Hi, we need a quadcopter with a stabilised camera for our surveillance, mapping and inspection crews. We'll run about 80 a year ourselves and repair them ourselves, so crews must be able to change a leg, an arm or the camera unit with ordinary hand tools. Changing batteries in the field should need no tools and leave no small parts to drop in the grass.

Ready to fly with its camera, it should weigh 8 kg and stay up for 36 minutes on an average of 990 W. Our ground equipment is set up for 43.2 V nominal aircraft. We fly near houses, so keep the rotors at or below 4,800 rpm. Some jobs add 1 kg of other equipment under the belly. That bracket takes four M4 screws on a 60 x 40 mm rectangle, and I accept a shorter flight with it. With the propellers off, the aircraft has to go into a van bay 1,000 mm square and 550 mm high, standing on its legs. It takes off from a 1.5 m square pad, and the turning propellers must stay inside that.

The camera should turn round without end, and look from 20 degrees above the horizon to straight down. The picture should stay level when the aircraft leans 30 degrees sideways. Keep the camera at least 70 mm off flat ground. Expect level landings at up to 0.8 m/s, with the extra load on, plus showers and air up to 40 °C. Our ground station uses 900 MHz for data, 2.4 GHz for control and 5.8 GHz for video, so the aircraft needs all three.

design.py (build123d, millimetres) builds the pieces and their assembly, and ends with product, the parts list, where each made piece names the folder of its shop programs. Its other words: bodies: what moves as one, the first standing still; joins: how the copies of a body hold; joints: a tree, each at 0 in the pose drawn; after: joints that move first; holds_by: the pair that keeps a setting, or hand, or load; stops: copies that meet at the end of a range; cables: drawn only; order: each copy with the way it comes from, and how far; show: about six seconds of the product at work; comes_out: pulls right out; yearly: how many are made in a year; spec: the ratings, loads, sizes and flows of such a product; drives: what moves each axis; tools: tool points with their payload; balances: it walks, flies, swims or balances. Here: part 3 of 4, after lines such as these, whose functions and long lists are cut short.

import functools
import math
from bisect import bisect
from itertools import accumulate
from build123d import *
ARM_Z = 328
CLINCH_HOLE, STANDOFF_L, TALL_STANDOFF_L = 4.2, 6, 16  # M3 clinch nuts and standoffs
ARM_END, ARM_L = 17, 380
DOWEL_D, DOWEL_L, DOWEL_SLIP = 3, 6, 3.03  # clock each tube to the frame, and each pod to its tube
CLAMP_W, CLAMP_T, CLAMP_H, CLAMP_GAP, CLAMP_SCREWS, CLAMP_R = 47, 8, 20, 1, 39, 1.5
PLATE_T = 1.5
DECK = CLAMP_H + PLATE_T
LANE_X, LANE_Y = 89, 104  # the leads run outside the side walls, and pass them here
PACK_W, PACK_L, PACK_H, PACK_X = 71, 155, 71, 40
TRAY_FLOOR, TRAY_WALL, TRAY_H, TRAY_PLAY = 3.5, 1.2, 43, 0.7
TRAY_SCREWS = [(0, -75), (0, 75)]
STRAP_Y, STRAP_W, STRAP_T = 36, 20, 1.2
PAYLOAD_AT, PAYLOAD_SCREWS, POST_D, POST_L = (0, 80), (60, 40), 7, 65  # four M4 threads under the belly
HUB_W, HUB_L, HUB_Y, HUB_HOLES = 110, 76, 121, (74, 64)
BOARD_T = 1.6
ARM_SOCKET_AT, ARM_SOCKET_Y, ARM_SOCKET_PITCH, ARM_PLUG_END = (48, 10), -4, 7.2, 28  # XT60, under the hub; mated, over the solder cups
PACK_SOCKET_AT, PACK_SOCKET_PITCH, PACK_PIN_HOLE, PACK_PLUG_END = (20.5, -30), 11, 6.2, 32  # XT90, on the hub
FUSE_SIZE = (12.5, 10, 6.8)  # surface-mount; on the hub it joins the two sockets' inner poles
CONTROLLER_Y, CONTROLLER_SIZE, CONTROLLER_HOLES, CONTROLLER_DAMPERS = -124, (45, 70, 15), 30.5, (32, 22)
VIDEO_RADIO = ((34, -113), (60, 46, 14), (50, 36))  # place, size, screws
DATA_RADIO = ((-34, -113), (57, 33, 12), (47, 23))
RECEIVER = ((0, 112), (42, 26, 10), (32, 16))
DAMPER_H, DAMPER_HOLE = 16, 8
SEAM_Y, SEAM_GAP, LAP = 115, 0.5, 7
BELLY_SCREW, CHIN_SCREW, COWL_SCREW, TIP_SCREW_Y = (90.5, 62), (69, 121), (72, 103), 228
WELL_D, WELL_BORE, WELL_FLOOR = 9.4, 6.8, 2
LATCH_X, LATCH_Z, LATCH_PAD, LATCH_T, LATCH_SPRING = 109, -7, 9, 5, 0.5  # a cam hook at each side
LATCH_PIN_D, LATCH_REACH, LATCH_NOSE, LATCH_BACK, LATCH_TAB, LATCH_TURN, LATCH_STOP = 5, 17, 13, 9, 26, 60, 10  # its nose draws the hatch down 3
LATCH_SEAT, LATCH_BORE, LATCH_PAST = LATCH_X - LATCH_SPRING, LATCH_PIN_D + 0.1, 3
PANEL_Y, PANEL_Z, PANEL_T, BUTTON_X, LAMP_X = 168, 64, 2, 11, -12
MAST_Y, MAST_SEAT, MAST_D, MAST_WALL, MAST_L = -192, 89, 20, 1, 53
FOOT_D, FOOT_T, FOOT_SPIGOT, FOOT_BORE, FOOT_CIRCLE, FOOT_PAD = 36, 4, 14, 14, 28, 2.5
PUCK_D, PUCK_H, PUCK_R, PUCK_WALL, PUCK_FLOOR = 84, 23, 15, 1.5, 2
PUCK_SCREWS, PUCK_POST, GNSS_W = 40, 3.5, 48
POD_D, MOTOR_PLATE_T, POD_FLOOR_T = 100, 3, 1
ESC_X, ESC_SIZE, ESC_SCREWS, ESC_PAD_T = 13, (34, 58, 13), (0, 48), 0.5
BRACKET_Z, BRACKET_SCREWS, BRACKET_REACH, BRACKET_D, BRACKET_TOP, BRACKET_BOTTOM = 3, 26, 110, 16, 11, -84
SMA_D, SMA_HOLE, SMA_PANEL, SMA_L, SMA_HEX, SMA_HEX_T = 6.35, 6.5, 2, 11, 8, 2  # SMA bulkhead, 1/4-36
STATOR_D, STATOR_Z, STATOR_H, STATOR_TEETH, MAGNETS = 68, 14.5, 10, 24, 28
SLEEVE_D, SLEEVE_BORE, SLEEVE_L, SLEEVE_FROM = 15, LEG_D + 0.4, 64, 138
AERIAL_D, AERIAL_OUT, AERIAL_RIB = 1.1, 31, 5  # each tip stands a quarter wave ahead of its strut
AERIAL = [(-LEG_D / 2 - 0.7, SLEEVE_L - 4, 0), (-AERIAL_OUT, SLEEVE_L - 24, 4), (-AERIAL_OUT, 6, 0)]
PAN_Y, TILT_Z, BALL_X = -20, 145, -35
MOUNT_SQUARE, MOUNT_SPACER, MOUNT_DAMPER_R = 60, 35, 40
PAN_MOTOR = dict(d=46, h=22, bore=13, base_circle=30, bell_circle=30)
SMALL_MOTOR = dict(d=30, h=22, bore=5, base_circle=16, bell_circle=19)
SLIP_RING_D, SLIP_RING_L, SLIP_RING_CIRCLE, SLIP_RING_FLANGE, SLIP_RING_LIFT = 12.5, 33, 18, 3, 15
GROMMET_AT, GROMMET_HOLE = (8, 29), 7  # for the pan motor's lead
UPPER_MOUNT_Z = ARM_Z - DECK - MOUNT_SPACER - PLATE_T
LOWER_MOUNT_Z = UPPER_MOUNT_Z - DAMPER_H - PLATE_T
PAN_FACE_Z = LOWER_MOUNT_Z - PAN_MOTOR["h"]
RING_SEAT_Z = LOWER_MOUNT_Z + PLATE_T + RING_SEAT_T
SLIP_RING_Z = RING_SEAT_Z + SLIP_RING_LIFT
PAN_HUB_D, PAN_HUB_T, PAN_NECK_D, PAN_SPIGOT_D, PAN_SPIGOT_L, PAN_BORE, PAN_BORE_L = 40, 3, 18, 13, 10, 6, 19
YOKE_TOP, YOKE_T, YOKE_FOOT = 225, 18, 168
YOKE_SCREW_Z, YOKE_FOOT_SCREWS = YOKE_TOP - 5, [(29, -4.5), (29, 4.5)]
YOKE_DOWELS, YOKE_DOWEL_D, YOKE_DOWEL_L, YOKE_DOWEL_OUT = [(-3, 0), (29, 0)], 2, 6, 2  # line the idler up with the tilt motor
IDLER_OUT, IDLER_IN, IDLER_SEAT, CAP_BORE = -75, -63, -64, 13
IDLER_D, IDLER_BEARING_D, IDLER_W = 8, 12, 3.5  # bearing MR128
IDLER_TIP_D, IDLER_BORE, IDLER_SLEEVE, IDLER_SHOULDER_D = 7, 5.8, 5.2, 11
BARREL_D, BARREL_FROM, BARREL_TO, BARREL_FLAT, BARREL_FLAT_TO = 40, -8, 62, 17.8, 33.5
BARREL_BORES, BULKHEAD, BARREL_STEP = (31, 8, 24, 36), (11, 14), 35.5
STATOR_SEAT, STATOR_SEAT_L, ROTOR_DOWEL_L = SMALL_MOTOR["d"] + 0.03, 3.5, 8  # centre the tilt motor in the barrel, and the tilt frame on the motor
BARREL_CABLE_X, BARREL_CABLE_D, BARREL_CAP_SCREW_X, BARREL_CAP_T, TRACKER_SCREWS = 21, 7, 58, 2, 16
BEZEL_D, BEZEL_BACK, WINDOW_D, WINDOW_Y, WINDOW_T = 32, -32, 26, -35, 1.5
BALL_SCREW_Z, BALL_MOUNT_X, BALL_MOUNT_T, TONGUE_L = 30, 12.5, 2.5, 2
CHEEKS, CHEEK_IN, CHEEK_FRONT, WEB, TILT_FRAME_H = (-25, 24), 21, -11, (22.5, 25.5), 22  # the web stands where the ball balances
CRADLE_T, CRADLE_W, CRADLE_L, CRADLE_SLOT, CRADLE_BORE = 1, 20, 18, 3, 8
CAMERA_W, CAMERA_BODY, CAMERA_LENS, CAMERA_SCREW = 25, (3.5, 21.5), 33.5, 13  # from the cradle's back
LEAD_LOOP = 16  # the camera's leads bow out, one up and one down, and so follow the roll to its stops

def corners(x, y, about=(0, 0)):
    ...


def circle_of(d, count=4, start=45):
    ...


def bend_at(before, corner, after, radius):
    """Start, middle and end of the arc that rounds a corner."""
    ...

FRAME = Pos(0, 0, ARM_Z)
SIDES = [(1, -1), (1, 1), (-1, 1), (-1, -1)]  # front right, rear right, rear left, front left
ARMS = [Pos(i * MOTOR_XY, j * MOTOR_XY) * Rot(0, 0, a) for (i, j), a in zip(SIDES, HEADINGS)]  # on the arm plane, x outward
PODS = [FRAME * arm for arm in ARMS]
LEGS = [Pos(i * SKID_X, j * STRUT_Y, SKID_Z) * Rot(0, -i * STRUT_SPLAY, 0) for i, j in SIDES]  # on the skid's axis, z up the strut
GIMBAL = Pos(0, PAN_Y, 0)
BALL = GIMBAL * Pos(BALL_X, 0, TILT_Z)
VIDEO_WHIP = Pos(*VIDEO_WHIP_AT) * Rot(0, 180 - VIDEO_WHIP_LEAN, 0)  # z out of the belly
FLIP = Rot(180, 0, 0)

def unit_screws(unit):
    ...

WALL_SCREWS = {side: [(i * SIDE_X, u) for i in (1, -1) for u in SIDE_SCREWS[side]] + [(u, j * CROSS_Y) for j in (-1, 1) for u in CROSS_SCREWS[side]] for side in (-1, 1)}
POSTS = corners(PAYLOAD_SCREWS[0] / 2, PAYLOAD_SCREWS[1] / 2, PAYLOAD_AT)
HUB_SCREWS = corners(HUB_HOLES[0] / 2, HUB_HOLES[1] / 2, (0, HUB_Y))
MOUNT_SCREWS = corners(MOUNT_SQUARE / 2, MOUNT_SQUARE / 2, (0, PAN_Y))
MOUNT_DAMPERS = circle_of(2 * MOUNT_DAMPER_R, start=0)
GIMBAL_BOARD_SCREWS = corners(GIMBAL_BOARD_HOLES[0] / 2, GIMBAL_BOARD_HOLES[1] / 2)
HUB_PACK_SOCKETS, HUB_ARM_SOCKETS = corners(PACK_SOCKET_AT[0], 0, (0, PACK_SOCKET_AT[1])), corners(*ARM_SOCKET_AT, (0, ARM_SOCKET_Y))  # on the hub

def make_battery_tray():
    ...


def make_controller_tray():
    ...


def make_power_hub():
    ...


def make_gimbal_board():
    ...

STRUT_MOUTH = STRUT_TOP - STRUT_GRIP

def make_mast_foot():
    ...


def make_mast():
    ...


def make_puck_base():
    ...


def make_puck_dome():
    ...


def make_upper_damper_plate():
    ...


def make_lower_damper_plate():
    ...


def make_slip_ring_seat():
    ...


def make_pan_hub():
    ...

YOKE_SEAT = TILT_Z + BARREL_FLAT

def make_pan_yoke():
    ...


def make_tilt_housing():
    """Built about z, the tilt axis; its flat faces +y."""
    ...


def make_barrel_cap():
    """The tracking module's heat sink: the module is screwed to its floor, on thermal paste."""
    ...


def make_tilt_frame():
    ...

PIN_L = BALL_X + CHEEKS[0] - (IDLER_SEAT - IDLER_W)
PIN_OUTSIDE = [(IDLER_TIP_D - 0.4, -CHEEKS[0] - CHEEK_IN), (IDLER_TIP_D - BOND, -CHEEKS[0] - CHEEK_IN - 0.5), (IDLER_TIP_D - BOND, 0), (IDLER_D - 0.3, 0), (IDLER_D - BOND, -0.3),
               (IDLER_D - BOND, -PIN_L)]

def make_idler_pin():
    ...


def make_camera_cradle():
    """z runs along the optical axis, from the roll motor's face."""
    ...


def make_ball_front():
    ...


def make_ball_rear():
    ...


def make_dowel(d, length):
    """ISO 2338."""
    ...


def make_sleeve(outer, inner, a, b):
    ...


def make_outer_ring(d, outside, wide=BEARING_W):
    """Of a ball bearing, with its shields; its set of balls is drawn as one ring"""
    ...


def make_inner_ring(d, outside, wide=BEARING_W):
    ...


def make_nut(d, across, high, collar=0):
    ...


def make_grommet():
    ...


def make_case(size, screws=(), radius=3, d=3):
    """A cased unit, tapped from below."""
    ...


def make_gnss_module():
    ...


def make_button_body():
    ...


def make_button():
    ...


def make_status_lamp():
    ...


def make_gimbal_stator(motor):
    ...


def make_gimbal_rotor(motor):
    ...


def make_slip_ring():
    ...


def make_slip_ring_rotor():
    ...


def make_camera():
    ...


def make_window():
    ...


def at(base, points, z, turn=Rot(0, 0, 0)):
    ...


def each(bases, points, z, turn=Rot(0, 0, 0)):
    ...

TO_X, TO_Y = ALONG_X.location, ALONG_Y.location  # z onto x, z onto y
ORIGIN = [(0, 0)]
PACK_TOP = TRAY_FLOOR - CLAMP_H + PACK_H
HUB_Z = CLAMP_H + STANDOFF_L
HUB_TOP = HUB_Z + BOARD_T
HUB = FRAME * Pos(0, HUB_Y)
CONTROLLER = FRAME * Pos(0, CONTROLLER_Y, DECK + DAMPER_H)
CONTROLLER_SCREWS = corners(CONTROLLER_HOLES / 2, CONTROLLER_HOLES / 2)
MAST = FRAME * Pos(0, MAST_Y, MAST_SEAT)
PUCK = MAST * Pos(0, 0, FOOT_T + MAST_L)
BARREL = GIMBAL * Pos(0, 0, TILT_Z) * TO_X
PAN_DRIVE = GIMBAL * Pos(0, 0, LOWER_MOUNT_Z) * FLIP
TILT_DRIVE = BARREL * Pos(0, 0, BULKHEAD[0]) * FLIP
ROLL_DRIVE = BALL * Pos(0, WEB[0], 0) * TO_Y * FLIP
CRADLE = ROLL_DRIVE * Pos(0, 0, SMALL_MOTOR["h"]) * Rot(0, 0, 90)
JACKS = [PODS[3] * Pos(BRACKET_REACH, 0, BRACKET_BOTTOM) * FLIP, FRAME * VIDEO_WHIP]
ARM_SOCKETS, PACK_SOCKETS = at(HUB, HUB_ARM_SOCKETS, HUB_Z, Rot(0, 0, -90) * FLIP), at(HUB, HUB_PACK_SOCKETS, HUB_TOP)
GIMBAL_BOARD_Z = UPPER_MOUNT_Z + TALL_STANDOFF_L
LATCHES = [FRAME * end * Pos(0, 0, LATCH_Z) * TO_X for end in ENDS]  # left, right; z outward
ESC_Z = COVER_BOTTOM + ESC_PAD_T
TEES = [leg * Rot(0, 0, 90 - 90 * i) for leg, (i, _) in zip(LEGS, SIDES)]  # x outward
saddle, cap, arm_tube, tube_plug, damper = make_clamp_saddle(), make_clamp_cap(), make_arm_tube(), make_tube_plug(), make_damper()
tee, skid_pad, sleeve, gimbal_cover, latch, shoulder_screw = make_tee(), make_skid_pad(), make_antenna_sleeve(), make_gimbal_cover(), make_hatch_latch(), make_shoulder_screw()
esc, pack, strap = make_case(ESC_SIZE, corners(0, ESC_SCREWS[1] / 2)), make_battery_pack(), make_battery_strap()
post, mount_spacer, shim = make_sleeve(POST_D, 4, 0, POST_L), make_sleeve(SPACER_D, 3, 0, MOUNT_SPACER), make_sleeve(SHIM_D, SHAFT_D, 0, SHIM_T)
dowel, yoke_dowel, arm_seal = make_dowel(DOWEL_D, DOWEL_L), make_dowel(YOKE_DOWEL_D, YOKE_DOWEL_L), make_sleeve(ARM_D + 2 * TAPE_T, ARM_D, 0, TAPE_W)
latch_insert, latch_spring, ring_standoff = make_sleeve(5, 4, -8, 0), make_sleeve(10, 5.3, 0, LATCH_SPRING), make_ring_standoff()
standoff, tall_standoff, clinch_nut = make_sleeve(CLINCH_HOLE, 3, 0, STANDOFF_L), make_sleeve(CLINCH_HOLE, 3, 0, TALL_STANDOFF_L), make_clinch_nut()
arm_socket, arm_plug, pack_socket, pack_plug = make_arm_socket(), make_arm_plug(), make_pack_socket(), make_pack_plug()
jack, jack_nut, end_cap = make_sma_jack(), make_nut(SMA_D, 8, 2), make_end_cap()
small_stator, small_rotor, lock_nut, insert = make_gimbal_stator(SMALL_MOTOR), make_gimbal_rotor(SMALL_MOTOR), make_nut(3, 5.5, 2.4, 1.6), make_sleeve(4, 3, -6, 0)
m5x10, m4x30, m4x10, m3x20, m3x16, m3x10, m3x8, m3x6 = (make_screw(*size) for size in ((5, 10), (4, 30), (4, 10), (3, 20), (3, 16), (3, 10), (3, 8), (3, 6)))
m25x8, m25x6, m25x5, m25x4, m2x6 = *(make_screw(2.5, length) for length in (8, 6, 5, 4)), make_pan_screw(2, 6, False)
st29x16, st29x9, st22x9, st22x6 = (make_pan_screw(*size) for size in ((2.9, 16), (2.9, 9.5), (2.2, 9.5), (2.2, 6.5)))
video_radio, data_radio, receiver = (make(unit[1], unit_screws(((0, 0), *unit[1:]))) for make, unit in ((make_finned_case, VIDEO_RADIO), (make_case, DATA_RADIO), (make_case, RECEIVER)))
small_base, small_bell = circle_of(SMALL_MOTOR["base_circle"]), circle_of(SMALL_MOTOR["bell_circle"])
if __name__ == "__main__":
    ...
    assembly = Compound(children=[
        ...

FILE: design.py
        *[place * m3x6 for place in at(FRAME, corners(*COWL_SCREW), DECK + 3) + at(FRAME, corners(0, TIP_SCREW_Y), SEAM_GAP / 2 - WELL_FLOOR, FLIP)],  # Cowl screw, thread lock
        *[place * insert for place in at(FRAME, corners(0, TIP_SCREW_Y), SEAM_GAP / 2, FLIP)],  # Cowl insert
        *[place * latch_insert for place in each(LATCHES, ORIGIN, LATCH_SEAT) + each(LATCHES, [(0, LATCH_REACH)], LATCH_SEAT)],  # Latch insert
        *[place * latch for place in each(LATCHES, ORIGIN, LATCH_X)],  # Hatch latch
        *[place * latch_spring for place in each(LATCHES, ORIGIN, LATCH_X + LATCH_T)],  # Latch wave washer
        *[place * shoulder_screw for place in each(LATCHES, ORIGIN, LATCH_SEAT)],  # Latch screw, thread lock
        *[place * shoulder_screw for place in each(LATCHES, [(0, LATCH_REACH)], LATCH_SEAT)],  # Hatch pin, thread lock
        FRAME * Pos(BUTTON_X, PANEL_Y, PANEL_Z) * make_button_body(),  # Arming switch-1
        FRAME * Pos(BUTTON_X, PANEL_Y, PANEL_Z) * make_button(),  # Arming button-1
        FRAME * Pos(BUTTON_X, PANEL_Y, PANEL_Z - PANEL_T) * FLIP * make_nut(12, 14, 3),  # Switch nut-1
        FRAME * Pos(LAMP_X, PANEL_Y, PANEL_Z) * make_status_lamp(),  # Status lamp-1
        FRAME * Pos(LAMP_X, PANEL_Y, PANEL_Z - PANEL_T) * FLIP * make_nut(8, 10, 2),  # Lamp nut-1
        MAST * make_mast_foot(),  # Mast foot-1
        *[place * m3x6 for place in at(MAST, circle_of(FOOT_CIRCLE), -FOOT_PAD, FLIP)],  # Mast screw, thread lock
        MAST * Pos(0, 0, FOOT_T) * make_mast(),  # Mast-1
        PUCK * make_puck_base(),  # Puck base-1
        PUCK * Pos(0, 0, PUCK_FLOOR + PUCK_POST) * make_gnss_module(),  # GNSS module-1
        PUCK * make_puck_dome(),  # Puck dome-1
        *[place * st22x9 for place in at(PUCK, corners(PUCK_SCREWS / 2, PUCK_SCREWS / 2), 2, FLIP)],  # Puck screw
        FRAME * Pos(0, 0, -CLAMP_H) * make_battery_tray(),  # Battery tray-1
        *[place * st29x9 for place in at(FRAME, TRAY_SCREWS, -DECK, FLIP)],  # Tray screw
        *[place * post for place in at(FRAME, POSTS, -DECK - POST_L)],  # Payload post
        *[place * m4x10 for place in at(FRAME, POSTS, -CLAMP_H)],  # Post screw, thread lock
        *[place * pack for place in at(FRAME, corners(PACK_X, 0), TRAY_FLOOR - CLAMP_H)],  # Battery pack
        *[place * strap for place in at(FRAME, corners(0, STRAP_Y), -DECK)],  # Battery strap
        *[place * pack_socket for place in PACK_SOCKETS],  # Battery socket
        HUB * Pos(0, PACK_SOCKET_AT[1], HUB_TOP) * make_case(FUSE_SIZE, radius=1.5),  # Main fuse-1
        *[place * pack_plug for place in PACK_SOCKETS],  # Battery plug
        HUB * Pos(0, 0, HUB_Z) * make_power_hub(),  # Power hub-1
        *[place * arm_socket for place in ARM_SOCKETS],  # Arm socket
        *[place * arm_plug for place in ARM_SOCKETS],  # Arm plug
        *[place * standoff for place in at(FRAME, HUB_SCREWS, CLAMP_H)],  # Board standoff
        *[place * tall_standoff for place in at(GIMBAL, GIMBAL_BOARD_SCREWS, UPPER_MOUNT_Z)],  # Gimbal board standoff
        *[place * m3x6 for place in at(FRAME, HUB_SCREWS, HUB_TOP) + at(GIMBAL, GIMBAL_BOARD_SCREWS, GIMBAL_BOARD_Z + BOARD_T)],  # Board screw, thread lock
        FRAME * Pos(*VIDEO_RADIO[0], -CLAMP_H) * video_radio,  # Video radio-1
        FRAME * Pos(*DATA_RADIO[0], -CLAMP_H) * data_radio,  # Data radio-1
        FRAME * Pos(*RECEIVER[0], -CLAMP_H) * receiver,  # Receiver-1
        *[place * m3x6 for place in at(FRAME, unit_screws(VIDEO_RADIO) + unit_screws(DATA_RADIO) + unit_screws(RECEIVER), -DECK, FLIP)],  # Radio screw, thread lock
        CONTROLLER * make_controller_tray(),  # Controller tray-1
        CONTROLLER * Pos(0, 0, PLATE_T) * make_case(CONTROLLER_SIZE, CONTROLLER_SCREWS),  # Flight controller-1
        *[place * m3x6 for place in at(CONTROLLER, CONTROLLER_SCREWS, 0, FLIP)],  # Controller screw, thread lock
        *[place * damper for place in at(CONTROLLER, corners(*CONTROLLER_DAMPERS), -DAMPER_H)],  # Soft damper ball
        *[place * damper for place in at(GIMBAL, MOUNT_DAMPERS, UPPER_MOUNT_Z - DAMPER_H)],  # Damper ball
        *[place * mount_spacer for place in at(FRAME, MOUNT_SCREWS, -DECK - MOUNT_SPACER)],  # Mount spacer
        *[place * m3x6 for place in at(FRAME, MOUNT_SCREWS, -CLAMP_H) + at(Pos(), MOUNT_SCREWS, UPPER_MOUNT_Z, FLIP)],  # Mount screw, thread lock
        GIMBAL * Pos(0, 0, UPPER_MOUNT_Z) * make_upper_damper_plate(),  # Upper damper plate-1
        GIMBAL * Pos(0, 0, LOWER_MOUNT_Z) * make_lower_damper_plate(),  # Lower damper plate-1
        GIMBAL * Pos(*GROMMET_AT, LOWER_MOUNT_Z) * make_grommet(),  # Grommet-1
        GIMBAL * Pos(0, 0, GIMBAL_BOARD_Z) * make_gimbal_board(),  # Gimbal board-1
        PAN_DRIVE * make_gimbal_stator(PAN_MOTOR),  # Pan motor stator-1
        PAN_DRIVE * make_gimbal_rotor(PAN_MOTOR),  # Pan motor rotor-1
        GIMBAL * Pos(0, 0, LOWER_MOUNT_Z + PLATE_T) * make_slip_ring_seat(),  # Slip ring seat-1
        *[place * m25x8 for place in at(GIMBAL, circle_of(PAN_MOTOR["base_circle"]), RING_SEAT_Z)],  # Pan motor screw, thread lock
        *[place * ring_standoff for place in at(GIMBAL, circle_of(SLIP_RING_CIRCLE, 2, 0), RING_SEAT_Z)],  # Slip ring standoff
        GIMBAL * Pos(0, 0, SLIP_RING_Z) * make_slip_ring(),  # Slip ring capsule-1
        GIMBAL * Pos(0, 0, SLIP_RING_Z) * make_slip_ring_rotor(),  # Slip ring rotor-1
        *[place * m2x6 for place in at(GIMBAL, circle_of(SLIP_RING_CIRCLE, 2, 0), SLIP_RING_Z + SLIP_RING_FLANGE)],  # Slip ring screw, locking patch
        GIMBAL * Pos(0, 0, PAN_FACE_Z) * make_pan_hub(),  # Pan hub-1
        *[place * m25x6 for place in at(GIMBAL, circle_of(PAN_MOTOR["bell_circle"]), PAN_FACE_Z - PAN_HUB_T, FLIP)],  # Pan hub screw, thread lock
        GIMBAL * Pos(0, 0, PAN_FACE_Z) * make_sleeve(PAN_BORE - 0.05, 5, -19, 0.4),  # Pan cable sleeve-1
        GIMBAL * make_pan_yoke(),  # Pan yoke-1
        *[GIMBAL * Pos(0, j * YOKE_T / 2, YOKE_SCREW_Z) * Rot(-j * 90, 0, 0) * m3x6 for j in (-1, 1)],  # Yoke screw, thread lock
        *[place * yoke_dowel for place in at(GIMBAL, YOKE_DOWELS, YOKE_SEAT - YOKE_DOWEL_OUT)],  # Yoke dowel
        BARREL * make_tilt_housing(),  # Tilt housing-1
        *[place * m3x10 for place in at(GIMBAL, YOKE_FOOT_SCREWS, YOKE_FOOT)],  # Housing screw, thread lock
        *[place * small_stator for place in (TILT_DRIVE, ROLL_DRIVE)],  # Gimbal motor stator
        *[place * small_rotor for place in (TILT_DRIVE, ROLL_DRIVE)],  # Gimbal motor rotor
        *[place * m25x6 for drive in (TILT_DRIVE, ROLL_DRIVE) for place in at(drive, small_base, WEB[0] - WEB[1], FLIP)],  # Stator screw, thread lock
        BARREL * Pos(0, 0, BARREL_TO) * make_barrel_cap(),  # Barrel cap-1
        *[BARREL * Pos(i * BARREL_D / 2, 0, BARREL_CAP_SCREW_X) * Rot(0, i * 90, 0) * st22x6 for i in (1, -1)],  # Cap screw
        BARREL * Pos(0, 0, BARREL_TO) * FLIP * make_case((22, 23, 18), corners(0, TRACKER_SCREWS / 2), d=2.5),  # Tracking module-1
        *[place * m25x6 for place in at(BARREL, corners(0, TRACKER_SCREWS / 2), BARREL_TO + BARREL_CAP_T)],  # Tracker screw, thread lock
        BARREL * Pos(0, 0, IDLER_SEAT - IDLER_W) * make_outer_ring(IDLER_D, IDLER_BEARING_D, IDLER_W),  # Idler bearing outer ring-1
        BARREL * Pos(0, 0, IDLER_SEAT - IDLER_W) * make_inner_ring(IDLER_D, IDLER_BEARING_D, IDLER_W),  # Idler bearing inner ring-1
        BALL * Pos(CHEEKS[0], 0, 0) * TO_X * make_idler_pin(),  # Idler pin-1

        BALL * Pos(CHEEKS[0], 0, 0) * TO_X * make_sleeve(IDLER_BORE - 0.05, IDLER_SLEEVE, -PIN_L, PIN_OUTSIDE[0][1] + 0.5),  # Tilt cable sleeve-1
        BARREL * Pos(0, 0, IDLER_OUT) * FLIP * end_cap,  # End cap-2
        BALL * make_tilt_frame(),  # Tilt frame-1
        BALL * Pos(CHEEK_IN, 0, 0) * TO_X * make_dowel(SMALL_MOTOR["bore"], ROTOR_DOWEL_L),  # Rotor dowel-1
        *[place * m25x6 for place in at(BALL * TO_X, small_bell, CHEEK_IN, FLIP)],  # Tilt frame screw, thread lock
        CRADLE * make_camera_cradle(),  # Camera cradle-1
        *[place * m25x4 for place in at(CRADLE, small_bell, CRADLE_T)],  # Cradle screw, thread lock
        CRADLE * make_camera(),  # Camera-1
        *[CRADLE * Pos(i * (CAMERA_W / 2 + CRADLE_T), 0, CAMERA_SCREW) * Rot(0, i * 90, 0) * m25x4 for i in (1, -1)],  # Camera screw, thread lock
        BALL * make_ball_rear(),  # Ball rear-1
        BALL * make_ball_front(),  # Ball front-1
        BALL * Pos(0, WINDOW_Y - WINDOW_T, 0) * TO_Y * make_window(),  # Window-1
        *[place * m25x5 for place in at(BALL * TO_Y, corners(0, BALL_MOUNT_X), WEB[1] + BALL_MOUNT_T)],  # Case mount screw, thread lock
        *[place * st22x9 for place in at(BALL * TO_Y, corners(BALL_SCREW_Z, 0), 3)],  # Camera case screw
    ])


# ---------------------------------------------------------------- Product
def of(name, first=1, last=None):
    return [f"{name}-{k}" for k in range(first, (last or first) + 1)]


def nth(name, k, count=1, after=0):
    """The copies that belong to the k-th arm or leg."""
    return of(name, after + k * count + 1, after + (k + 1) * count)


def point(place, x=0, y=0, z=0):
    return [round(v, 3) for v in (place * Pos(x, y, z)).position]


def way(place, x=0, y=0, z=0):
    return [round(v, 5) for v in (place * Pos(x, y, z)).position - place.position]


def put(names, direction=(0, 0, 1), travel=60):
    return {"put": [f"{names}-1" if "-" not in names and "@" not in names else names] if isinstance(names, str) else names, "from": list(direction), "travel": travel}


def made(name, material, finish):
    return {name: {"folder": name.lower().replace(" ", "_"), "material": material, "finish": finish}}


def bought(name, what, material=None, finish=None, grams=None, **more):
    return {name: {"bought": what, **{k: v for k, v in dict(material=material, finish=finish, grams=grams).items() if v}, **more}}


def tapped(points, d, a, b, pitch=None, male=False):
    return [{"male": male, "d": d, "pitch": pitch or {2: 0.4, 2.5: 0.45, 3: 0.5, 4: 0.7}[d], "from": [x, y, a], "to": [x, y, b]} for x, y in points]


def cable(d, colour, path, body="frame", base=FRAME):
    """A lead along straight runs, bent at a little over three diameters."""
    spots = [base.position + Vector(way(base, *p)) for p in path]
    through = [(spots[0], spots[1] - spots[0])]
    for a, corner, b in zip(spots, spots[1:], spots[2:]):
        start, middle, end = bend_at(a, corner, b, 3.05 * d)
        through += [(start, corner - a), (middle, end - start), (end, b - corner)]
    through.append((spots[-1], spots[-1] - spots[-2]))
    through = [t for k, t in enumerate(through) if k == 0 or (t[0] - through[k - 1][0]).length > 0.4]
    bodies = body if callable(body) else lambda p: body
    return {"d": d, "finish": f"{colour} rubber", "through": [[bodies(p), [round(v, 2) for v in p], [round(v, 4) for v in t.normalized()]] for p, t in through]}


def down_arm(k, z, u, before=17):
    """Into the k-th arm at its root and out in its pod, down onto the speed controller."""
    return [point(ARMS[k], -ARM_END - ARM_L - before, 0, z), point(ARMS[k], u, 0, z), point(ARMS[k], u, 0, ESC_Z + ESC_SIZE[2])]


def lane(i, z, forward=True):
    """Outside a side wall, past the battery well."""
    run = [(i * LANE_X, LANE_Y - 4, z), (i * LANE_X, 4 - LANE_Y, z)]
    return run if forward else run[::-1]


def to_controller(i, x, y, z):
    """Up through the upper plate, into a port on the flight controller's side."""
    port = DECK + DAMPER_H + PLATE_T + CONTROLLER_SIZE[2] / 2
    return [(i * x, y, z), (i * x, y, port), (i * CONTROLLER_SIZE[0] / 2, y, port)]


HUB_PORTS = {"controller": (-33.5, 8), "video": (33.5, 14), "gimbal": (33.5, 0), "left pack": (-48, -31), "right pack": (48, -31)}  # on the power hub
GIMBAL_PORTS = {"power": (26, 19), "control": (-27, -19), "pan": (0, 19), "head": (0, -19), "tracker": (17.5, -19), "video": (27.5, -19)}  # on the gimbal board


def hub_port(name, z=HUB_TOP):
    return HUB_PORTS[name][0], HUB_Y + HUB_PORTS[name][1], z


def off_hub(name, x, z):
    """Over the hub's edge, and down through the upper plate."""
    y = hub_port(name)[1]
    return [hub_port(name), hub_port(name, 42), (x, y, 42), (x, y, z)]


def frame_wiring():
    leads, board_top, capsule, over = [], GIMBAL_BOARD_Z + BOARD_T - ARM_Z, SLIP_RING_Z + SLIP_RING_FLANGE - ARM_Z, -27
    port = lambda name, z=board_top: (GIMBAL_PORTS[name][0], PAN_Y + GIMBAL_PORTS[name][1], z)
    plug_top, y = HUB_TOP + PACK_PLUG_END, HUB_Y + PACK_SOCKET_AT[1]
    for (x, _), name in zip(HUB_PACK_SOCKETS, ("right pack", "left pack")):
        for pole, colour in ((-1, "red"), (1, "black")):
            px = x + pole * PACK_SOCKET_PITCH / 2
            leads.append(cable(4.5, colour, [(px, y - 29, PACK_TOP), (px, y - 29, plug_top + 14.5), (px, y, plug_top + 14.5), (px, y, plug_top)]))
        px = HUB_PORTS[name][0]
        leads.append(cable(2.5, "grey", [(px, y - 29, PACK_TOP), (px, y - 29, PACK_TOP + 9), hub_port(name, PACK_TOP + 9), hub_port(name)]))
    for k, (i, j) in enumerate(SIDES):
        for pole, colour, z in ((1, "red", 0), (-1, "black", -3.8)):
            x, y = i * ARM_SOCKET_AT[0], HUB_Y + ARM_SOCKET_Y + j * ARM_SOCKET_AT[1] + pole * ARM_SOCKET_PITCH / 2
            leads.append(cable(3.2, colour, [(x, y, HUB_Z - ARM_PLUG_END), (x, y, -16.5), *(lane(i, z) if j < 0 else []), *down_arm(k, 1.8 * pole - 0.8, 6 + 2 * pole, 19 - 2 * pole)]))
        signal = to_controller(i, 46.5, -135, 8)[::-1] if j < 0 else to_controller(i, 62, -123, 3.4)[::-1] + lane(i, 3.4, False) + [(i * 68, 120, 3.4), (i * 66, 144, 3.4), (i * 30, 147, 4)]
        leads.append(cable(2, "white", signal + down_arm(k, 4.4, 14)))
        for (u, v), colour in zip(((25.5, 3.2), (25.5, -3.2), (28.5, 3.2)), ("red", "black", "blue")):
            leads.append(cable(2.5, colour, [(u, v, ESC_Z + ESC_SIZE[2]), (u, v, CLAMP_H + MOTOR_PLATE_T + STATOR_Z - 2.5)], base=PODS[k]))
    gx, gy = GROMMET_AT
    to_motor = PAN_MOTOR["d"] / 2 / math.hypot(gx, gy)
    leads += [
        cable(3, "black", [*off_hub("controller", -60, 6.5), *lane(-1, 6.5), *to_controller(-1, 56, -119, 6.5)]),
        cable(2.5, "black", [*off_hub("video", 60, 6.5), *lane(1, 6.5), (54, -110, 6.5), (54, -110, VIDEO_RADIO[1][2] - CLAMP_H)]),
        cable(3, "black", [*off_hub("gimbal", 59, over), (59, port("power")[1], over), port("power", over), port("power")]),
        cable(2, "grey", [port("control"), port("control", over), (-46, -42, over), (-71, -96, over), (-71, -96, -4), *to_controller(-1, 52, -101, -4)]),
        cable(2, "grey", [port("video"), port("video", over), (46, -42, over), (74, -108, over), (74, -108, -12), (64, -108, -12)]),
        cable(2, "grey", to_controller(-1, 48, -107, DATA_RADIO[1][2] - CLAMP_H)),
        cable(3, "black", [(0, CONTROLLER_Y - CONTROLLER_SIZE[1] / 2, 47), (0, MAST_Y, 47), (0, MAST_Y, MAST_SEAT + FOOT_T + MAST_L + PUCK_FLOOR + PUCK_POST)]),
        cable(2, "grey", [(-12, 104, -10), (-12, 104, 12.8), (-36, 94, 12.8), (-66, 94, 12.8), (-74, 106, 12.8), *lane(-1, 12.8), *to_controller(-1, 62, -111, 12.8)]),
        *[cable(1.2, colour, [(x, PANEL_Y, PANEL_Z - depth), (x, PANEL_Y, 33 - pole), (i * 63.5, PANEL_Y, 33 - pole), (i * 63.5, 136.5 + pole, 33 - pole), (i * 63.5, 136.5 + pole, 10 - 0.7 * pole),
                              *lane(i, 10 - 0.7 * pole), *to_controller(i, 62, -115.5 - 0.8 * pole, 10 - 0.7 * pole)])
          for i, middle, apart, depth, colours in ((1, BUTTON_X, 2.5, 23, ("white", "black")), (-1, LAMP_X, 1.5, 18, ("red", "black")))
          for pole, colour in zip((1, -1), colours) for x in [middle - i * pole * apart]],
        cable(1.8, "brown", [(64, -96, -13), (74, -96, -13), (74, -96, -40), point(VIDEO_WHIP, z=-30), point(VIDEO_WHIP, z=-SMA_PANEL - 10)]),
        cable(1.8, "brown", [(-20, -129.5, -13), (-20, -140, -13), point(ARMS[3], -ARM_END - ARM_L - 22, 3, -7), point(ARMS[3], -ARM_END - ARM_L - 3, 3.2, -3),
                             point(ARMS[3], 14, 3.2, -3), point(ARMS[3], 22, 0, 0), point(ARMS[3], 34, 0, BRACKET_Z), point(ARMS[3], BRACKET_REACH, 0, BRACKET_Z), point(ARMS[3], BRACKET_REACH, 0, BRACKET_BOTTOM + SMA_PANEL + 10)]),
        cable(2, "black", [port("pan"), port("pan", over), (gx, PAN_Y + gy, over), (gx, PAN_Y + gy, LOWER_MOUNT_Z - ARM_Z - 5.5), (gx * to_motor, PAN_Y + gy * to_motor, LOWER_MOUNT_Z - ARM_Z - 5.5)]),
        cable(3, "black", [port("head"), port("head", over), (-1.1, PAN_Y, over), (-1.1, PAN_Y, capsule)]),
        cable(1.8, "grey", [port("tracker"), port("tracker", over), (1.6, PAN_Y, over), (1.6, PAN_Y, capsule)]),
    ]
    for leg, i in zip(LEGS[1:3], (1, -1)):  # the receiver's antennas
        along = [point(Pos(0, 0, -ARM_Z) * leg, 0, y, z) for y, z in [(AERIAL[0][0], STRUT_MOUTH - 6), *((y, SLEEVE_FROM + z) for y, z, _ in AERIAL)]]
        leads.append(cable(AERIAL_D, "grey", [(i * RECEIVER[1][0] / 2, 117, -15), (i * 41, 117, -15), (i * 41, 117, -34), *along]))
    return leads


def head_wiring():
    """All cores are AWG 30. Three quads run from the slip ring to the ball, one from the camera to the tracker, and thirteen cores to the barrel."""
    ring, tracker = SLIP_RING_Z - SLIP_RING_L - 8, BARREL_TO - 18
    leads = [cable(2.6, "black", [(1.15, 0, ring), (0.2, 1.3, 184.2), (21.4, 1.3, 163), (21.4, 1.3, TILT_Z + 3), (tracker, 1.3, TILT_Z + 3)], "pan", GIMBAL),
             cable(2, "black", [(tracker, -2.8, TILT_Z), (BULKHEAD[0], -2.8, TILT_Z)], "pan", GIMBAL)]
    from_tracker = [(tracker, -1.2, TILT_Z + 5), (20.6, -1.2, TILT_Z + 5), (20.6, -1.2, 163.4), (-0.6, -1.2, 184.6), (-0.7, -1.2, 208.7)]
    for y, side, start in ((-0.8, -1, [(-0.8, -1.5, ring), (-0.8, -1.25, 210.6)]), (-0.8, 1, from_tracker), (0.8, -1, [(-1.7, 0, ring), (-1.6, 0.1, 209.9)]), (0.8, 1, [(-0.8, 1.5, ring), (-1.1, 1.4, 208.4)])):
        s = 0.8 * side
        arm = [(-62 + 0.5 * s, y, 178.5 - 0.9 * s), (-67.3 + 0.9 * s, y, 171.5 - 0.3 * s), (-71.5 + s, y, 155), (-71.5 + s, y, TILT_Z + s), (-52.9, y, TILT_Z + s)]
        to_camera = [(-52.9, -19.3, TILT_Z + side * LEAD_LOOP), (-52.9, -19.3, TILT_Z + s), (BALL_X - CAMERA_W / 2, -19.3, TILT_Z + s)]
        inside = to_camera if y < 0 else [(-52.9, 14, TILT_Z + s), (BALL_X - SMALL_MOTOR["d"] / 2, 19, TILT_Z + s)]
        body = lambda p: "pan" if p.X < IDLER_IN or p.X > 0 or p.Z > TILT_Z + 20 else "roll" if p.Y < PAN_Y - 10 else "tilt"
        leads.append(cable(1.5, "grey", start + arm + inside, body, GIMBAL))
    return leads


ABOVE, BELOW, RIGHT, LEFT, BEHIND, AHEAD = (0, 0, 1), (0, 0, -1), (1, 0, 0), (-1, 0, 0), (0, 1, 0), (0, -1, 0)
ROTORS = ["front right rotor", "rear right rotor", "rear left rotor", "front left rotor"]
HATCH_LATCHES = ["left hatch latch", "right hatch latch"]
PROPELLERS = ["Propeller CCW-1", "Propeller CW-1", "Propeller CCW-2", "Propeller CW-2"]
BEARING_RINGS = lambda n: [f"Motor bearing outer ring-{n}", f"Motor bearing inner ring-{n}"]


def pinned_cap(cap, dowel):
    """Its dowel finds the tube's hole, and keeps the cap in place until the screws are in."""
    return [{"group": f"cap {cap}", "steps": [put(f"Clamp cap-{cap}"), put(f"Arm dowel-{dowel}", ABOVE, 10)]}, put(f"@cap {cap}", ABOVE, 30)]


def arm_steps(k):
    n, out, inward = k + 1, way(PODS[k], 1), way(PODS[k], -1)
    bell = [put(f"Motor bell-{n}"), put(f"Motor shaft-{n}"), put(f"Motor magnet ring-{n}", BELOW, 30)]
    motor = [put(f"Motor base-{n}"), put(BEARING_RINGS(2 * k + 1), BELOW, 20), put(BEARING_RINGS(2 * k + 2), ABOVE, 20), put([f"Motor stator-{n}", f"Motor winding-{n}"], ABOVE, 30),
             put(f"Wave washer-{n}", ABOVE, 10), {"group": f"bell {n}", "steps": bell}, put(f"@bell {n}"), put(f"Motor shim-{n}", BELOW, 10),
             put(f"Circlip-{n}", BELOW, 10)]
    floor = [put(f"Pod floor-{n}"), put(f"Thermal pad-{n}"), put(f"Speed controller-{n}"), put(nth("Speed controller screw, thread lock", k, 2), BELOW, 15)]
    plate = [put(f"Motor plate-{n}"), put(nth("Clamp saddle", k, 2, 8), BELOW, 30), put(nth("Saddle screw, thread lock", k, 4, 16), ABOVE, 15), put(f"Arm dowel-{3 * k + 1}", BELOW, 30)]
    steps = [put(f"Arm tube-{n}"), put(f"Tube plug-{2 * k + 1}", out), put(f"Tube plug-{2 * k + 2}", inward), {"put": [f"Arm seal-{n}"], "in_place": "wound"},
             {"group": f"plate {n}", "steps": plate}, put(f"@plate {n}"), put(nth("Clamp cap", k, 2, 8), BELOW, 30), put(nth("Clamp screw, thread lock", k, 4, 16), BELOW, 35),
             put(f"Pod cover-{n}", BELOW), put(nth("Pod screw", k, 4), ABOVE, 15), {"group": f"motor {n}", "steps": motor}, put(f"@motor {n}"), put(nth("Motor screw, thread lock", k, 4), BELOW),
             {"group": f"floor {n}", "steps": floor}, put(f"@floor {n}", BELOW, 30), put(nth("Pod screw", k, 4, 16), BELOW, 15)]
    if k == 3:
        holder = [put("Antenna bracket"), put("Antenna jack", ABOVE, 110), put("Jack nut", BELOW, 15), put("End cap", ABOVE, 10)]
        steps += [{"group": "antenna holder", "steps": holder}, put("@antenna holder", out, 20), put(of("Bracket screw", 1, 2), out, 15)]
    return [{"group": f"arm {n}", "steps": steps}, put(f"@arm {n}"), *pinned_cap(2 * k + 1, 3 * k + 2), *pinned_cap(2 * k + 2, 3 * k + 3)]


def gear_steps(side):
    """A skid with its two struts is built aside, and goes into both leg blocks at once."""
    legs, steps = (2 * side, 2 * side + 1), [put(f"Skid-{side + 1}")]
    for k in legs:
        n, end, up = k + 1, (0, SIDES[k][1], 0), way(LEGS[k], z=1)
        steps += [put(f"Tee-{n}", end, 130), put(f"Strut-{n}", up, 40), put(f"Tee screw-{n}", way(TEES[k], 1), 25), put(f"Tee nut-{n}", way(TEES[k], -1), 10), put(f"Skid pad-{n}", end, 100)]
        steps += [put(f"Antenna sleeve-{k}", up, 200)] * (SIDES[k][1] > 0)
    screws = [{"put": [f"Strut screw, thread lock-{k + 1}"], "path": [[0, -SIDES[k][1] * 55, 0], [0, 0, -80]]} for k in legs]
    return [{"group": f"gear {side + 1}", "steps": steps}, put(f"@gear {side + 1}", way(LEGS[legs[0]], z=-1), 80), *screws]


def latch_steps(*names):
    return [put(f"{name}-{n + after}", side, 20) for n, side in ((1, LEFT), (2, RIGHT)) for name, after in names]


GIMBAL_HEAD = [
    put("Tilt housing"), put(["Gimbal motor stator-1", "Gimbal motor rotor-1"], LEFT, 30), put(of("Stator screw, thread lock", 1, 4), RIGHT),
    {"group": "tilt frame", "steps": [put("Tilt frame"), put("Rotor dowel", RIGHT, 15)]}, put("@tilt frame", LEFT, 20), put(of("Tilt frame screw, thread lock", 1, 4), LEFT, 8),
    {"group": "camera", "steps": [put(["Gimbal motor stator-2", "Gimbal motor rotor-2"]), put("Camera cradle", AHEAD, 20), put(of("Cradle screw, thread lock", 1, 4), AHEAD, 25), put("Camera", AHEAD, 30),
                                  put("Camera screw, thread lock-1", LEFT, 10), put("Camera screw, thread lock-2", RIGHT, 10)]},
    put("@camera", AHEAD), put(of("Stator screw, thread lock", 5, 8), BEHIND, 15),
    {"group": "yoke", "steps": [put("Pan yoke"), put(of("Yoke dowel", 1, 2), BELOW, 10)]}, put("@yoke"), put(of("Housing screw, thread lock", 1, 2), ABOVE, 15),
    put("Idler pin", LEFT, 25), put(["Idler bearing outer ring-1", "Idler bearing inner ring-1"], LEFT, 20), put("Tilt cable sleeve", LEFT, 25)]
GIMBAL_UNIT = [
    put("Lower damper plate"), put("Grommet", ABOVE, 10), put(["Pan motor stator-1", "Pan motor rotor-1"], BELOW, 30), put("Slip ring seat", ABOVE, 10), put(of("Pan motor screw, thread lock", 1, 4), ABOVE, 10),
    put("Pan hub", BELOW, 20), put(of("Pan hub screw, thread lock", 1, 4), BELOW, 20), put("Pan cable sleeve", BELOW, 20), put(of("Slip ring standoff", 1, 2), ABOVE, 10),
    put(["Slip ring capsule-1", "Slip ring rotor-1"], ABOVE, 50), put(of("Slip ring screw, locking patch", 1, 2), ABOVE, 10), put(of("Damper ball", 1, 4), ABOVE, 20),
    {"group": "damper plate", "steps": [put("Upper damper plate"), put(of("Gimbal board standoff", 1, 4), BELOW, 20)]},
    put("@damper plate", ABOVE, 20), put(of("Mount spacer", 1, 4)), put(of("Mount screw, thread lock", 5, 8), BELOW, 50), put("Gimbal board"), put(of("Board screw, thread lock", 5, 8)),
    {"group": "gimbal head", "steps": GIMBAL_HEAD}, put("@gimbal head", BELOW, 30), put("Yoke screw, thread lock-1", AHEAD, 15), put("Yoke screw, thread lock-2", BEHIND, 15),
    # The slip ring's leads are laid in and soldered now, on the bench, while ball and barrel are open
    put("End cap-2", LEFT, 10), put("Ball rear", BEHIND), put(of("Case mount screw, thread lock", 1, 2), BEHIND, 15),
    {"group": "front half", "steps": [put("Ball front"), put("Window", AHEAD, 10)]}, put("@front half", AHEAD), put(of("Camera case screw", 1, 2), BEHIND, 30),
    {"group": "tracker", "steps": [put("Barrel cap"), put("Tracking module", LEFT, 20), put(of("Tracker screw, thread lock", 1, 2), RIGHT, 10)]}, put("@tracker", RIGHT, 30),
    put("Cap screw-1", BEHIND, 10), put("Cap screw-2", AHEAD, 10)]
UNDER_WALLS = len(WALL_SCREWS[-1])
ORDER = [
    put("Lower plate"), put(of("Clinch nut", 1, 8), ABOVE, 10), put(of("Clamp saddle", 1, 8)), put(of("Saddle screw, thread lock", 1, 16), BELOW, 15), put(of("Arm dowel", 13, 16), ABOVE, 30),
    put(of("Leg block", 1, 2), BELOW), put(of("Leg block screw, thread lock", 1, 4), ABOVE, 15), put(of("Payload post", 1, 4), BELOW, 15), put(of("Post screw, thread lock", 1, 4), ABOVE, 15),
    put(of("Side wall", 1, 2)), put(of("Cross wall", 1, 2)), put(of("Wall screw, thread lock", 1, UNDER_WALLS), BELOW, 15),
    put(["Video radio-1", "Data radio-1", "Receiver-1"]), put(of("Radio screw, thread lock", 1, 6), BELOW, 15),
    *[step for k in range(4) for step in arm_steps(k)],
    {"group": "deck", "steps": [put("Upper plate"), put(of("Clinch nut", 9, 12), BELOW, 10), put(of("Board standoff", 1, 4), BELOW, 10), put(of("Soft damper ball", 1, 4), ABOVE, 20)]},
    put("@deck"), put(of("Clamp screw, thread lock", 1, 16), ABOVE, 35), put(of("Wall screw, thread lock", UNDER_WALLS + 1, UNDER_WALLS + len(WALL_SCREWS[1])), ABOVE, 15),
    put(of("Horn screw, thread lock", 1, 2), ABOVE, 15),
    {"group": "controller", "steps": [put("Controller tray"), put("Flight controller"), put(of("Controller screw, thread lock", 1, 4), BELOW, 15)]}, put("@controller", ABOVE, 20),
    {"group": "hub", "steps": [put("Power hub"), put("Main fuse", ABOVE, 10), put(of("Battery socket", 1, 2), ABOVE, 10), put(of("Arm socket", 1, 4), BELOW, 10)]},
    put("@hub"), put(of("Board screw, thread lock", 1, 4), ABOVE, 15), put(of("Arm plug", 1, 4), BELOW, 20),
    put("Battery tray", ABOVE, 90), put(of("Tray screw", 1, 2), BELOW, 15),
    put(of("Chin", 1, 2), BELOW, 100), put(of("Hull screw, thread lock", 1, 4), BELOW, 70), *gear_steps(0), *gear_steps(1),
    {"group": "belly", "steps": [put("Belly"), put(of("Cover insert", 1, 4), BELOW, 15), put("Antenna jack-2", way(JACKS[1], z=-1), 30), put("Jack nut-2", way(JACKS[1], z=1), 15),
                                 *latch_steps(("Latch insert", 0), ("Hatch latch", 0), ("Latch wave washer", 0), ("Latch screw, thread lock", 0))]},
    put("@belly", BELOW, 110), put(of("Hull screw, thread lock", 5, 8), BELOW),
    {"group": "gimbal", "steps": GIMBAL_UNIT}, put("@gimbal", BELOW, 80), put(of("Mount screw, thread lock", 1, 4)),
    {"put": ["Gimbal cover-1"], "path": [[0, 0, -14], [-60, 0, 0]]}, {"put": ["Gimbal cover-2"], "path": [[0, 0, -14], [60, 0, 0]]}, put(of("Cover screw, thread lock", 1, 4), BELOW, 15),
    {"group": "nose", "steps": [
        put("Nose cowl"), put("Cowl insert-1", BELOW, 10), put("Front seal", ABOVE, 20), put("Mast foot"), put(of("Mast screw, thread lock", 1, 4), BELOW, 20), put("Mast"),
        {"group": "puck", "steps": [put("Puck base"), put("GNSS module"), put("Puck dome"), put(of("Puck screw", 1, 4), BELOW, 20)]}, put("@puck", ABOVE, 30)]},
    {"group": "tail", "steps": [put("Tail cowl"), put("Cowl insert-2", BELOW, 10), put("Rear seal", ABOVE, 20), put(["Arming switch-1", "Arming button-1"], ABOVE, 30), put("Switch nut", BELOW, 30),
                                put("Status lamp", ABOVE, 30), put("Lamp nut", BELOW, 30)]},
    put("@nose", ABOVE, 100), put("@tail", ABOVE, 100), put(of("Cowl screw, thread lock", 1, 4), ABOVE, 15), put(of("Cowl screw, thread lock", 5, 6), BELOW),
    put(of("Battery pack", 1, 2), ABOVE, 120), {"put": of("Battery strap", 1, 2), "in_place": "tied"}, put(of("Battery plug", 1, 2), ABOVE, 30),
    {"group": "hatch", "steps": [put("Hatch"), *latch_steps(("Latch insert", 2))]}, put("@hatch", ABOVE, 120), *latch_steps(("Hatch pin, thread lock", 0)),
    put("Data antenna", BELOW, 20), put("Video antenna", way(JACKS[1], z=1), 20),
    put(PROPELLERS, ABOVE, 20), put(of("Propeller washer", 1, 4), ABOVE, 20), put(of("Propeller screw, thread lock", 1, 8), ABOVE, 25),
]

BLACK, OLIVE, NYLON = "black anodised", "#3d4030 paint", "black plastic"
SHEET, BAR = "aluminium 7075-T6", "aluminium 6061-T6"
STATOR, SMA = "frameless outrunner motor 6810, 150 KV, 24 slots, 28 poles, 700 W", dict(d=SMA_D, pitch=0.706)
PAN_UNIT, SMALL_UNIT = "hollow brushless gimbal motor 4108 with absolute magnetic encoder, 0.1 N m", "brushless gimbal motor 2408 with absolute magnetic encoder, 0.05 N m"
SWITCH, SLIP_RING = "panel push button 12 mm, momentary, flush, 2 A", "capsule slip ring 12.5 mm, 24 ways, 1.5 A"
SCREWS = {
    "ISO7380 M5x10": ["Horn screw, thread lock"], "ISO7380 M4x30": ["Clamp screw, thread lock"],
    "ISO7380 M4x10": ["Saddle screw, thread lock", "Motor screw, thread lock", "Leg block screw, thread lock", "Post screw, thread lock"], "ISO7380 M3x16": ["Propeller screw, thread lock", "Strut screw, thread lock"],
    "ISO7380 M3x20": ["Tee screw"], "ISO7380 M3x10": ["Housing screw, thread lock"], "ISO7380 M3x8": ["Wall screw, thread lock"],
    "ISO7380 M3x6": ["Speed controller screw, thread lock", "Hull screw, thread lock", "Cowl screw, thread lock", "Cover screw, thread lock", "Mast screw, thread lock", "Radio screw, thread lock",
                     "Controller screw, thread lock", "Mount screw, thread lock", "Yoke screw, thread lock", "Board screw, thread lock"],
    "ISO7380 M2.5x6": ["Pan hub screw, thread lock", "Stator screw, thread lock", "Tracker screw, thread lock", "Tilt frame screw, thread lock"], "ISO7380 M2.5x8": ["Pan motor screw, thread lock"], "ISO7380 M2.5x5": ["Case mount screw, thread lock"],
    "ISO7380 M2.5x4": ["Cradle screw, thread lock", "Camera screw, thread lock"], "ISO7045 M2x6": ["Slip ring screw, locking patch"], "TAPPING 2.9x16": ["Bracket screw"], "TAPPING 2.9x9.5": ["Pod screw", "Tray screw"],
    "TAPPING 2.2x9.5": ["Puck screw", "Camera case screw"], "TAPPING 2.2x6.5": ["Cap screw"], "ISO10511 M3": ["Tee nut"],
}
PIECES = [
    *[made(name, SHEET, BLACK) for name in ("Motor plate", "Pod floor", "Propeller washer", "Controller tray", "Lower damper plate", "Slip ring seat", "Arm tube", "Strut", "Skid")],
    *[made(name, BAR, BLACK) for name in ("Lower plate", "Upper plate", "Upper damper plate")],  # soft enough to flow into their clinch parts
    *[made(name, BAR, BLACK) for name in ("Side wall", "Cross wall", "Hatch latch")],
    *[made(name, BAR, BLACK) for name in ("Clamp saddle", "Clamp cap", "Motor base", "Motor bell", "Leg block", "Mast foot", "Mast", "Pan hub", "Pan yoke", "Tilt housing", "Tilt frame", "Barrel cap")],
    *[made(name, "PA12", OLIVE) for name in ("Belly", "Gimbal cover", "Chin", "Nose cowl", "Tail cowl", "Hatch")],
    *[made(name, "PA12", NYLON) for name in ("Tube plug", "Pod cover", "Antenna bracket", "End cap", "Antenna sleeve", "Tee", "Puck base", "Puck dome", "Battery tray",
                                             "Ball front", "Ball rear")],
    *[made(name, "foam", "black foam") for name in ("Skid pad", "Front seal", "Rear seal")],
    made("Motor shaft", "stainless steel 420", "stainless steel"), made("Idler pin", "stainless steel 303", "stainless steel"), made("Camera cradle", "aluminium 5052-H32", BLACK),
    made("Power hub", "FR4", "green plastic"), made("Gimbal board", "FR4", "green plastic"),
    *[bought(name, size, finish="blackened steel") for size, names in SCREWS.items() for name in names],
    bought("Cowl insert", "INSERT M3x6"), bought("Cover insert", "INSERT M3x6"), bought("Latch insert", "INSERT M4x8"), bought("Clinch nut", "CLINCH M3"),
    bought("Board standoff", f"STANDOFF M3x{STANDOFF_L}"), bought("Gimbal board standoff", f"STANDOFF M3x{TALL_STANDOFF_L}"),
    bought("Latch wave washer", "one-wave spring washer 5.3 x 10 x 0.15, free 1.2", "spring steel", "blackened steel", 0.07, flexible=True),  # presses with 9 N; drawn flat, as high as its gap
    bought("Arm dowel", f"ISO2338 {DOWEL_D}x{DOWEL_L}"), bought("Yoke dowel", f"ISO2338 {YOKE_DOWEL_D}x{YOKE_DOWEL_L}"), bought("Rotor dowel", f"ISO2338 {SMALL_MOTOR['bore']}x{ROTOR_DOWEL_L}"),
    bought("Motor bearing outer ring", "BEARING 688"), bought("Motor bearing inner ring", "BEARING 688"),
    *[bought(f"Idler bearing {ring} ring", "miniature ball bearing MR128ZZ, 8 x 12 x 3.5", "bearing steel", "steel", grams) for ring, grams in (("outer", 0.6), ("inner", 0.4))],
    bought("Motor shim", "shim ring 8 x 10 x 0.5, hardened", "spring steel", "steel", 0.11),
    bought("Wave washer", "wave spring washer for a 688 bearing, 8.2 x 10.6, free 0.9", "spring steel", "blackened steel", 0.05, flexible=True),  # drawn flat, as high as its gap
    bought("Circlip", "shaft circlip DIN 471 8 x 0.8, groove 7.6 x 0.9", "spring steel", "blackened steel", 0.24, flexible=True),
    *[bought(name, "shoulder screw 5 x 6, M4, 12.9", "alloy steel 12.9", "blackened steel", 3.4, threads=tapped(ORIGIN, 4, -2, -8, male=True)) for name in ("Latch screw, thread lock", "Hatch pin, thread lock")],
    bought("Battery strap", "hook-and-loop battery strap 20 x 600, rubber-faced", "nylon webbing", "black fabric", 12, flexible=True),
    bought("Arm seal", "closed-cell foam sealing tape 5 x 1.5, self-adhesive", "foam", "black foam", 0.1),
    bought("Slip ring standoff", "male-female hexagon standoff M2 x 15 + 3, 4 across flats, brass", "brass", "brass", 1.7,
           threads=tapped(ORIGIN, 2, 0, -3, male=True) + tapped(ORIGIN, 2, SLIP_RING_LIFT, SLIP_RING_LIFT - 5)),
    bought("Grommet", "rubber grommet for a 7 mm hole in 1.5 mm sheet", "rubber EPDM", "black rubber", 0.2),
    bought("Pan cable sleeve", "silicone sleeving 6 x 5", "silicone", "black rubber", 0.15), bought("Tilt cable sleeve", "silicone sleeving 5.8 x 5.2", "silicone", "black rubber", 0.07),
    bought("Mount spacer", "aluminium round spacer M3 x 35, threaded, outside 6", "aluminium", BLACK, 2.1, threads=tapped(ORIGIN, 3, 0, MOUNT_SPACER)),
    bought("Payload post", "aluminium round spacer M4 x 65, threaded, outside 7", "aluminium", BLACK, 4.8, threads=tapped(ORIGIN, 4, 0, POST_L)),
    bought("Damper ball", "gimbal damper ball, 200 g grade, for 8 mm holes", "silicone", "blue rubber", 2),  # the gimbal hangs at 15 Hz; the rotors hover at 56
    bought("Soft damper ball", "gimbal damper ball, 50 g grade, for 8 mm holes", "silicone", "grey rubber", 2),  # the flight controller rides at 22 Hz
    bought("Motor stator", STATOR, "electrical steel", "#6b7d3a paint", 105), bought("Motor winding", STATOR, "copper", "copper", 45),
    bought("Motor magnet ring", STATOR, "steel and NdFeB", "nickel", 55),
    bought("Propeller CCW", "carbon propeller 22 x 6.6 inch, CCW", "carbon fibre", NYLON, 48), bought("Propeller CW", "carbon propeller 22 x 6.6 inch, CW", "carbon fibre", NYLON, 48),
    bought("Speed controller", "brushless speed controller (ESC) 40 A, 6S to 14S, 60 V, potted, with a limiter that holds its supply to 20 A", "aluminium", "#404448 paint", 50,
           threads=tapped(corners(0, ESC_SCREWS[1] / 2), 3, 0, 6)),
    bought("Thermal pad", "thermal pad 34 x 58 x 0.5", "silicone", "grey rubber", 2),
    bought("Battery pack", "lithium-ion battery pack 6S3P of 21700 power cells, 21.6 V 15 Ah, 105 A, with leads, lifting loop, thermistor and BMS protection that cuts off in charging only, isolated CAN",
           "lithium-ion cells", "#27467a plastic", 1420),  # charged out of the aircraft
    bought("Battery socket", "XT90 board socket, 90 A", "PA6", "yellow plastic", 8),
    bought("Main fuse", "surface-mount high-current fuse 100 A, 75 V DC, breaks 1500 A, 12.5 x 10 x 6.8", "tinned copper", "black plastic", 1.5),
    bought("Battery plug", "XT90-S anti-spark plug, 90 A", "PA6", "yellow plastic", 9),
    bought("Arm socket", "XT60 board socket, 30 A", "PA6", "yellow plastic", 3.5), bought("Arm plug", "XT60 plug, 30 A", "PA6", "yellow plastic", 3.5),
    bought("Flight controller", "flight controller with two IMUs and barometer, 5 V 2.5 W", "aluminium", "aluminium", 55, threads=tapped(CONTROLLER_SCREWS, 3, 0, 6)),
    *[bought(name, what, "aluminium", "aluminium", grams, threads=tapped(unit_screws(((0, 0), *unit[1:])), 3, 0, 6)) for name, what, grams, unit in (
        ("Video radio", "video radio 5.8 GHz, 12 V 8 W", 65, VIDEO_RADIO), ("Data radio", "data radio 900 MHz, 5 V 4 W", 25, DATA_RADIO), ("Receiver", "control receiver 2.4 GHz, 5 V 0.5 W", 12, RECEIVER))],
    bought("GNSS module", "GNSS receiver module with patch antenna and compass, 5 V 0.7 W", "FR4 and ceramic", "#b9a58a plastic", 32),
    bought("Antenna jack", "SMA bulkhead jack 1/4-36, 50 ohm", "brass", "gold", 3, threads=tapped(ORIGIN, a=-SMA_PANEL, b=SMA_L - SMA_PANEL, male=True, **SMA)),
    bought("Jack nut", "SMA nut 1/4-36", "brass", "gold", 0.4, threads=tapped(ORIGIN, a=0, b=2, **SMA)),
    *[bought(name, what, "glass fibre", NYLON, grams, threads=tapped(ORIGIN, a=3, b=SMA_L - SMA_PANEL, **SMA)) for name, what, grams in (
        ("Data antenna", "rod antenna 900 MHz, SMA", 11), ("Video antenna", "collinear rod antenna 5.8 GHz, SMA", 18))],
    bought("Arming switch", SWITCH, "stainless steel 304", "stainless steel", 5, threads=tapped(ORIGIN, 12, 0, -12, 0.75, True)), bought("Arming button", SWITCH, "stainless steel 304", "stainless steel", 0.8),
    bought("Switch nut", "panel nut M12 x 0.75", "brass", "nickel", 1.1, threads=tapped(ORIGIN, 12, 0, 3, 0.75)),
    bought("Status lamp", "panel indicator lamp 8 mm, LED, 5 V DC, green", "brass", "green plastic", 4.5, threads=tapped(ORIGIN, 8, 0, -16, 0.75, True)),
    bought("Lamp nut", "panel nut M8 x 0.75", "brass", "nickel", 0.6, threads=tapped(ORIGIN, 8, 0, 2, 0.75)),
    *[piece for name, what, motor, grams in (("Pan motor", PAN_UNIT, PAN_MOTOR, (65, 40)), ("Gimbal motor", SMALL_UNIT, SMALL_MOTOR, (28, 19))) for piece in (
        bought(f"{name} stator", what, "aluminium and copper", BLACK, grams[0], threads=tapped(circle_of(motor["base_circle"]), 2.5, 0, 4.5)),
        bought(f"{name} rotor", what, "aluminium and steel", BLACK, grams[1], threads=tapped(circle_of(motor["bell_circle"]), 2.5, motor["h"], motor["h"] - 4)))],
    bought("Slip ring capsule", SLIP_RING, "ABS", NYLON, 11), bought("Slip ring rotor", SLIP_RING, "ABS", NYLON, 4),
    bought("Tracking module", "video tracking module, 12 V 2 W", "aluminium", "aluminium", 18, threads=tapped(corners(0, TRACKER_SCREWS / 2), 2.5, 0, 6)),
    bought("Camera", "4K camera module with lens and IMU, 12 V 2 W", "aluminium and glass", NYLON, 45,
           threads=[{"male": False, "d": 2.5, "pitch": 0.45, "from": [i * CAMERA_W / 2, 0, CAMERA_SCREW], "to": [i * (CAMERA_W / 2 - 4.5), 0, CAMERA_SCREW]} for i in (1, -1)]),
    bought("Window", "coated glass window 26 x 1.5", "glass", "clear", 2),
]

product = {
    "name": "Surveillance quadcopter drone with gimbal camera",
    "yearly": 80,
    "pieces": {name: entry for piece in PIECES for name, entry in piece.items()},
    "bodies": {
        "frame": ["Lower plate-1"],
        **{rotor: [PROPELLERS[k], *nth("Propeller screw, thread lock", k, 2), *nth("Motor bearing inner ring", k, 2),
                   *(f"{name}-{k + 1}" for name in ("Motor bell", "Motor magnet ring", "Motor shaft", "Wave washer", "Motor shim", "Circlip", "Propeller washer"))] for k, rotor in enumerate(ROTORS)},
        "pan": ["Pan motor rotor-1", "Slip ring rotor-1", "Pan hub-1", "Pan cable sleeve-1", *of("Pan hub screw, thread lock", 1, 4), "Pan yoke-1", *of("Yoke screw, thread lock", 1, 2),
                *of("Yoke dowel", 1, 2), "Tilt housing-1", *of("Housing screw, thread lock", 1, 2),
                "Gimbal motor stator-1", *of("Stator screw, thread lock", 1, 4), "Barrel cap-1", *of("Cap screw", 1, 2), "Tracking module-1", *of("Tracker screw, thread lock", 1, 2), "Idler bearing outer ring-1", "End cap-2"],
        "tilt": ["Gimbal motor rotor-1", "Tilt frame-1", "Rotor dowel-1", *of("Tilt frame screw, thread lock", 1, 4), "Idler pin-1", "Tilt cable sleeve-1", "Idler bearing inner ring-1", "Gimbal motor stator-2", *of("Stator screw, thread lock", 5, 8),
                 "Ball rear-1", "Ball front-1", "Window-1", *of("Case mount screw, thread lock", 1, 2), *of("Camera case screw", 1, 2)],
        "roll": ["Gimbal motor rotor-2", "Camera cradle-1", *of("Cradle screw, thread lock", 1, 4), "Camera-1", *of("Camera screw, thread lock", 1, 2)],
        "hatch": ["Hatch-1", *of("Latch insert", 3, 4), *of("Hatch pin, thread lock", 1, 2)], **{name: [f"Hatch latch-{n}"] for n, name in enumerate(HATCH_LATCHES, 1)}, "button": ["Arming button-1"],
    },
    # Under "press" also stand the plugs, which their contacts' springs hold, the inserts, which are melted in, and the clinch parts, which the sheet flows into
    # The bearings' outer rings are pressed and also wetted with retaining compound
    # Under "glue" stand epoxy (stators, magnets, mast, tees, tube plugs), retaining compound (idler), soft silicone (window, sleeving, slip ring) and contact adhesive (foam)
    "joins": [
        *[join for n in range(1, 5) for join in ([f"Motor stator-{n}", f"Motor base-{n}", "glue"], [f"Motor magnet ring-{n}", f"Motor bell-{n}", "glue"], [f"Motor shaft-{n}", f"Motor bell-{n}", "press"],
                                                 [f"Circlip-{n}", f"Motor shaft-{n}", "snap"], [f"Arm socket-{n}", "Power hub-1", "solder"], [f"Arm plug-{n}", f"Arm socket-{n}", "press"],
                                                 [f"Skid pad-{n}", f"Skid-{(n + 1) // 2}", "glue"], [f"Tee-{n}", f"Skid-{(n + 1) // 2}", "glue"], [f"Tee-{n}", f"Strut-{n}", "glue"],
                                                 [f"Arm seal-{n}", f"Arm tube-{n}", "glue"], [f"Arm dowel-{n + 12}", f"Clamp saddle-{2 * n}", "press"], [f"Cover insert-{n}", "Belly-1", "press"],
                                                 [f"Board standoff-{n}", "Upper plate-1", "press"], [f"Gimbal board standoff-{n}", "Upper damper plate-1", "press"],
                                                 [f"Latch insert-{n}", "Belly-1" if n <= 2 else "Hatch-1", "press"])],
        *[[f"Arm dowel-{3 * k + n}", f"Clamp {half}-{2 * k + first}", "press"] for k in range(4) for n, half, first in ((1, "saddle", 10), (2, "cap", 1), (3, "cap", 2))],
        *[join for n in range(1, 9) for join in ([f"Motor bearing outer ring-{n}", f"Motor base-{(n + 1) // 2}", "press"], [f"Tube plug-{n}", f"Arm tube-{(n + 1) // 2}", "glue"])],
        *[[ball, plate, "snap"] for ball in of("Soft damper ball", 1, 4) for plate in ("Upper plate-1", "Controller tray-1")],
        *[[ball, plate, "snap"] for ball in of("Damper ball", 1, 4) for plate in ("Lower damper plate-1", "Upper damper plate-1")],
        *[[f"Clinch nut-{n}", "Lower plate-1" if n <= 8 else "Upper plate-1", "press"] for n in range(1, 13)],
        *[[part, "Power hub-1", "solder"] for part in ("Main fuse-1", *of("Battery socket", 1, 2))],
        *[[strap, held, "tie"] for strap in of("Battery strap", 1, 2) for held in ("Lower plate-1", *of("Battery pack", 1, 2))],
        *[[f"{half}-{n + 1}", f"Arm tube-{n % 8 // 2 + 1}", "clamp"] for half in ("Clamp cap", "Clamp saddle") for n in range(16)],
        *[join for n in (1, 2) for join in ([f"Battery plug-{n}", f"Battery socket-{n}", "press"], [f"Yoke dowel-{n}", "Pan yoke-1", "press"], [f"Antenna sleeve-{n}", f"Strut-{n + 1}", "glue"])],
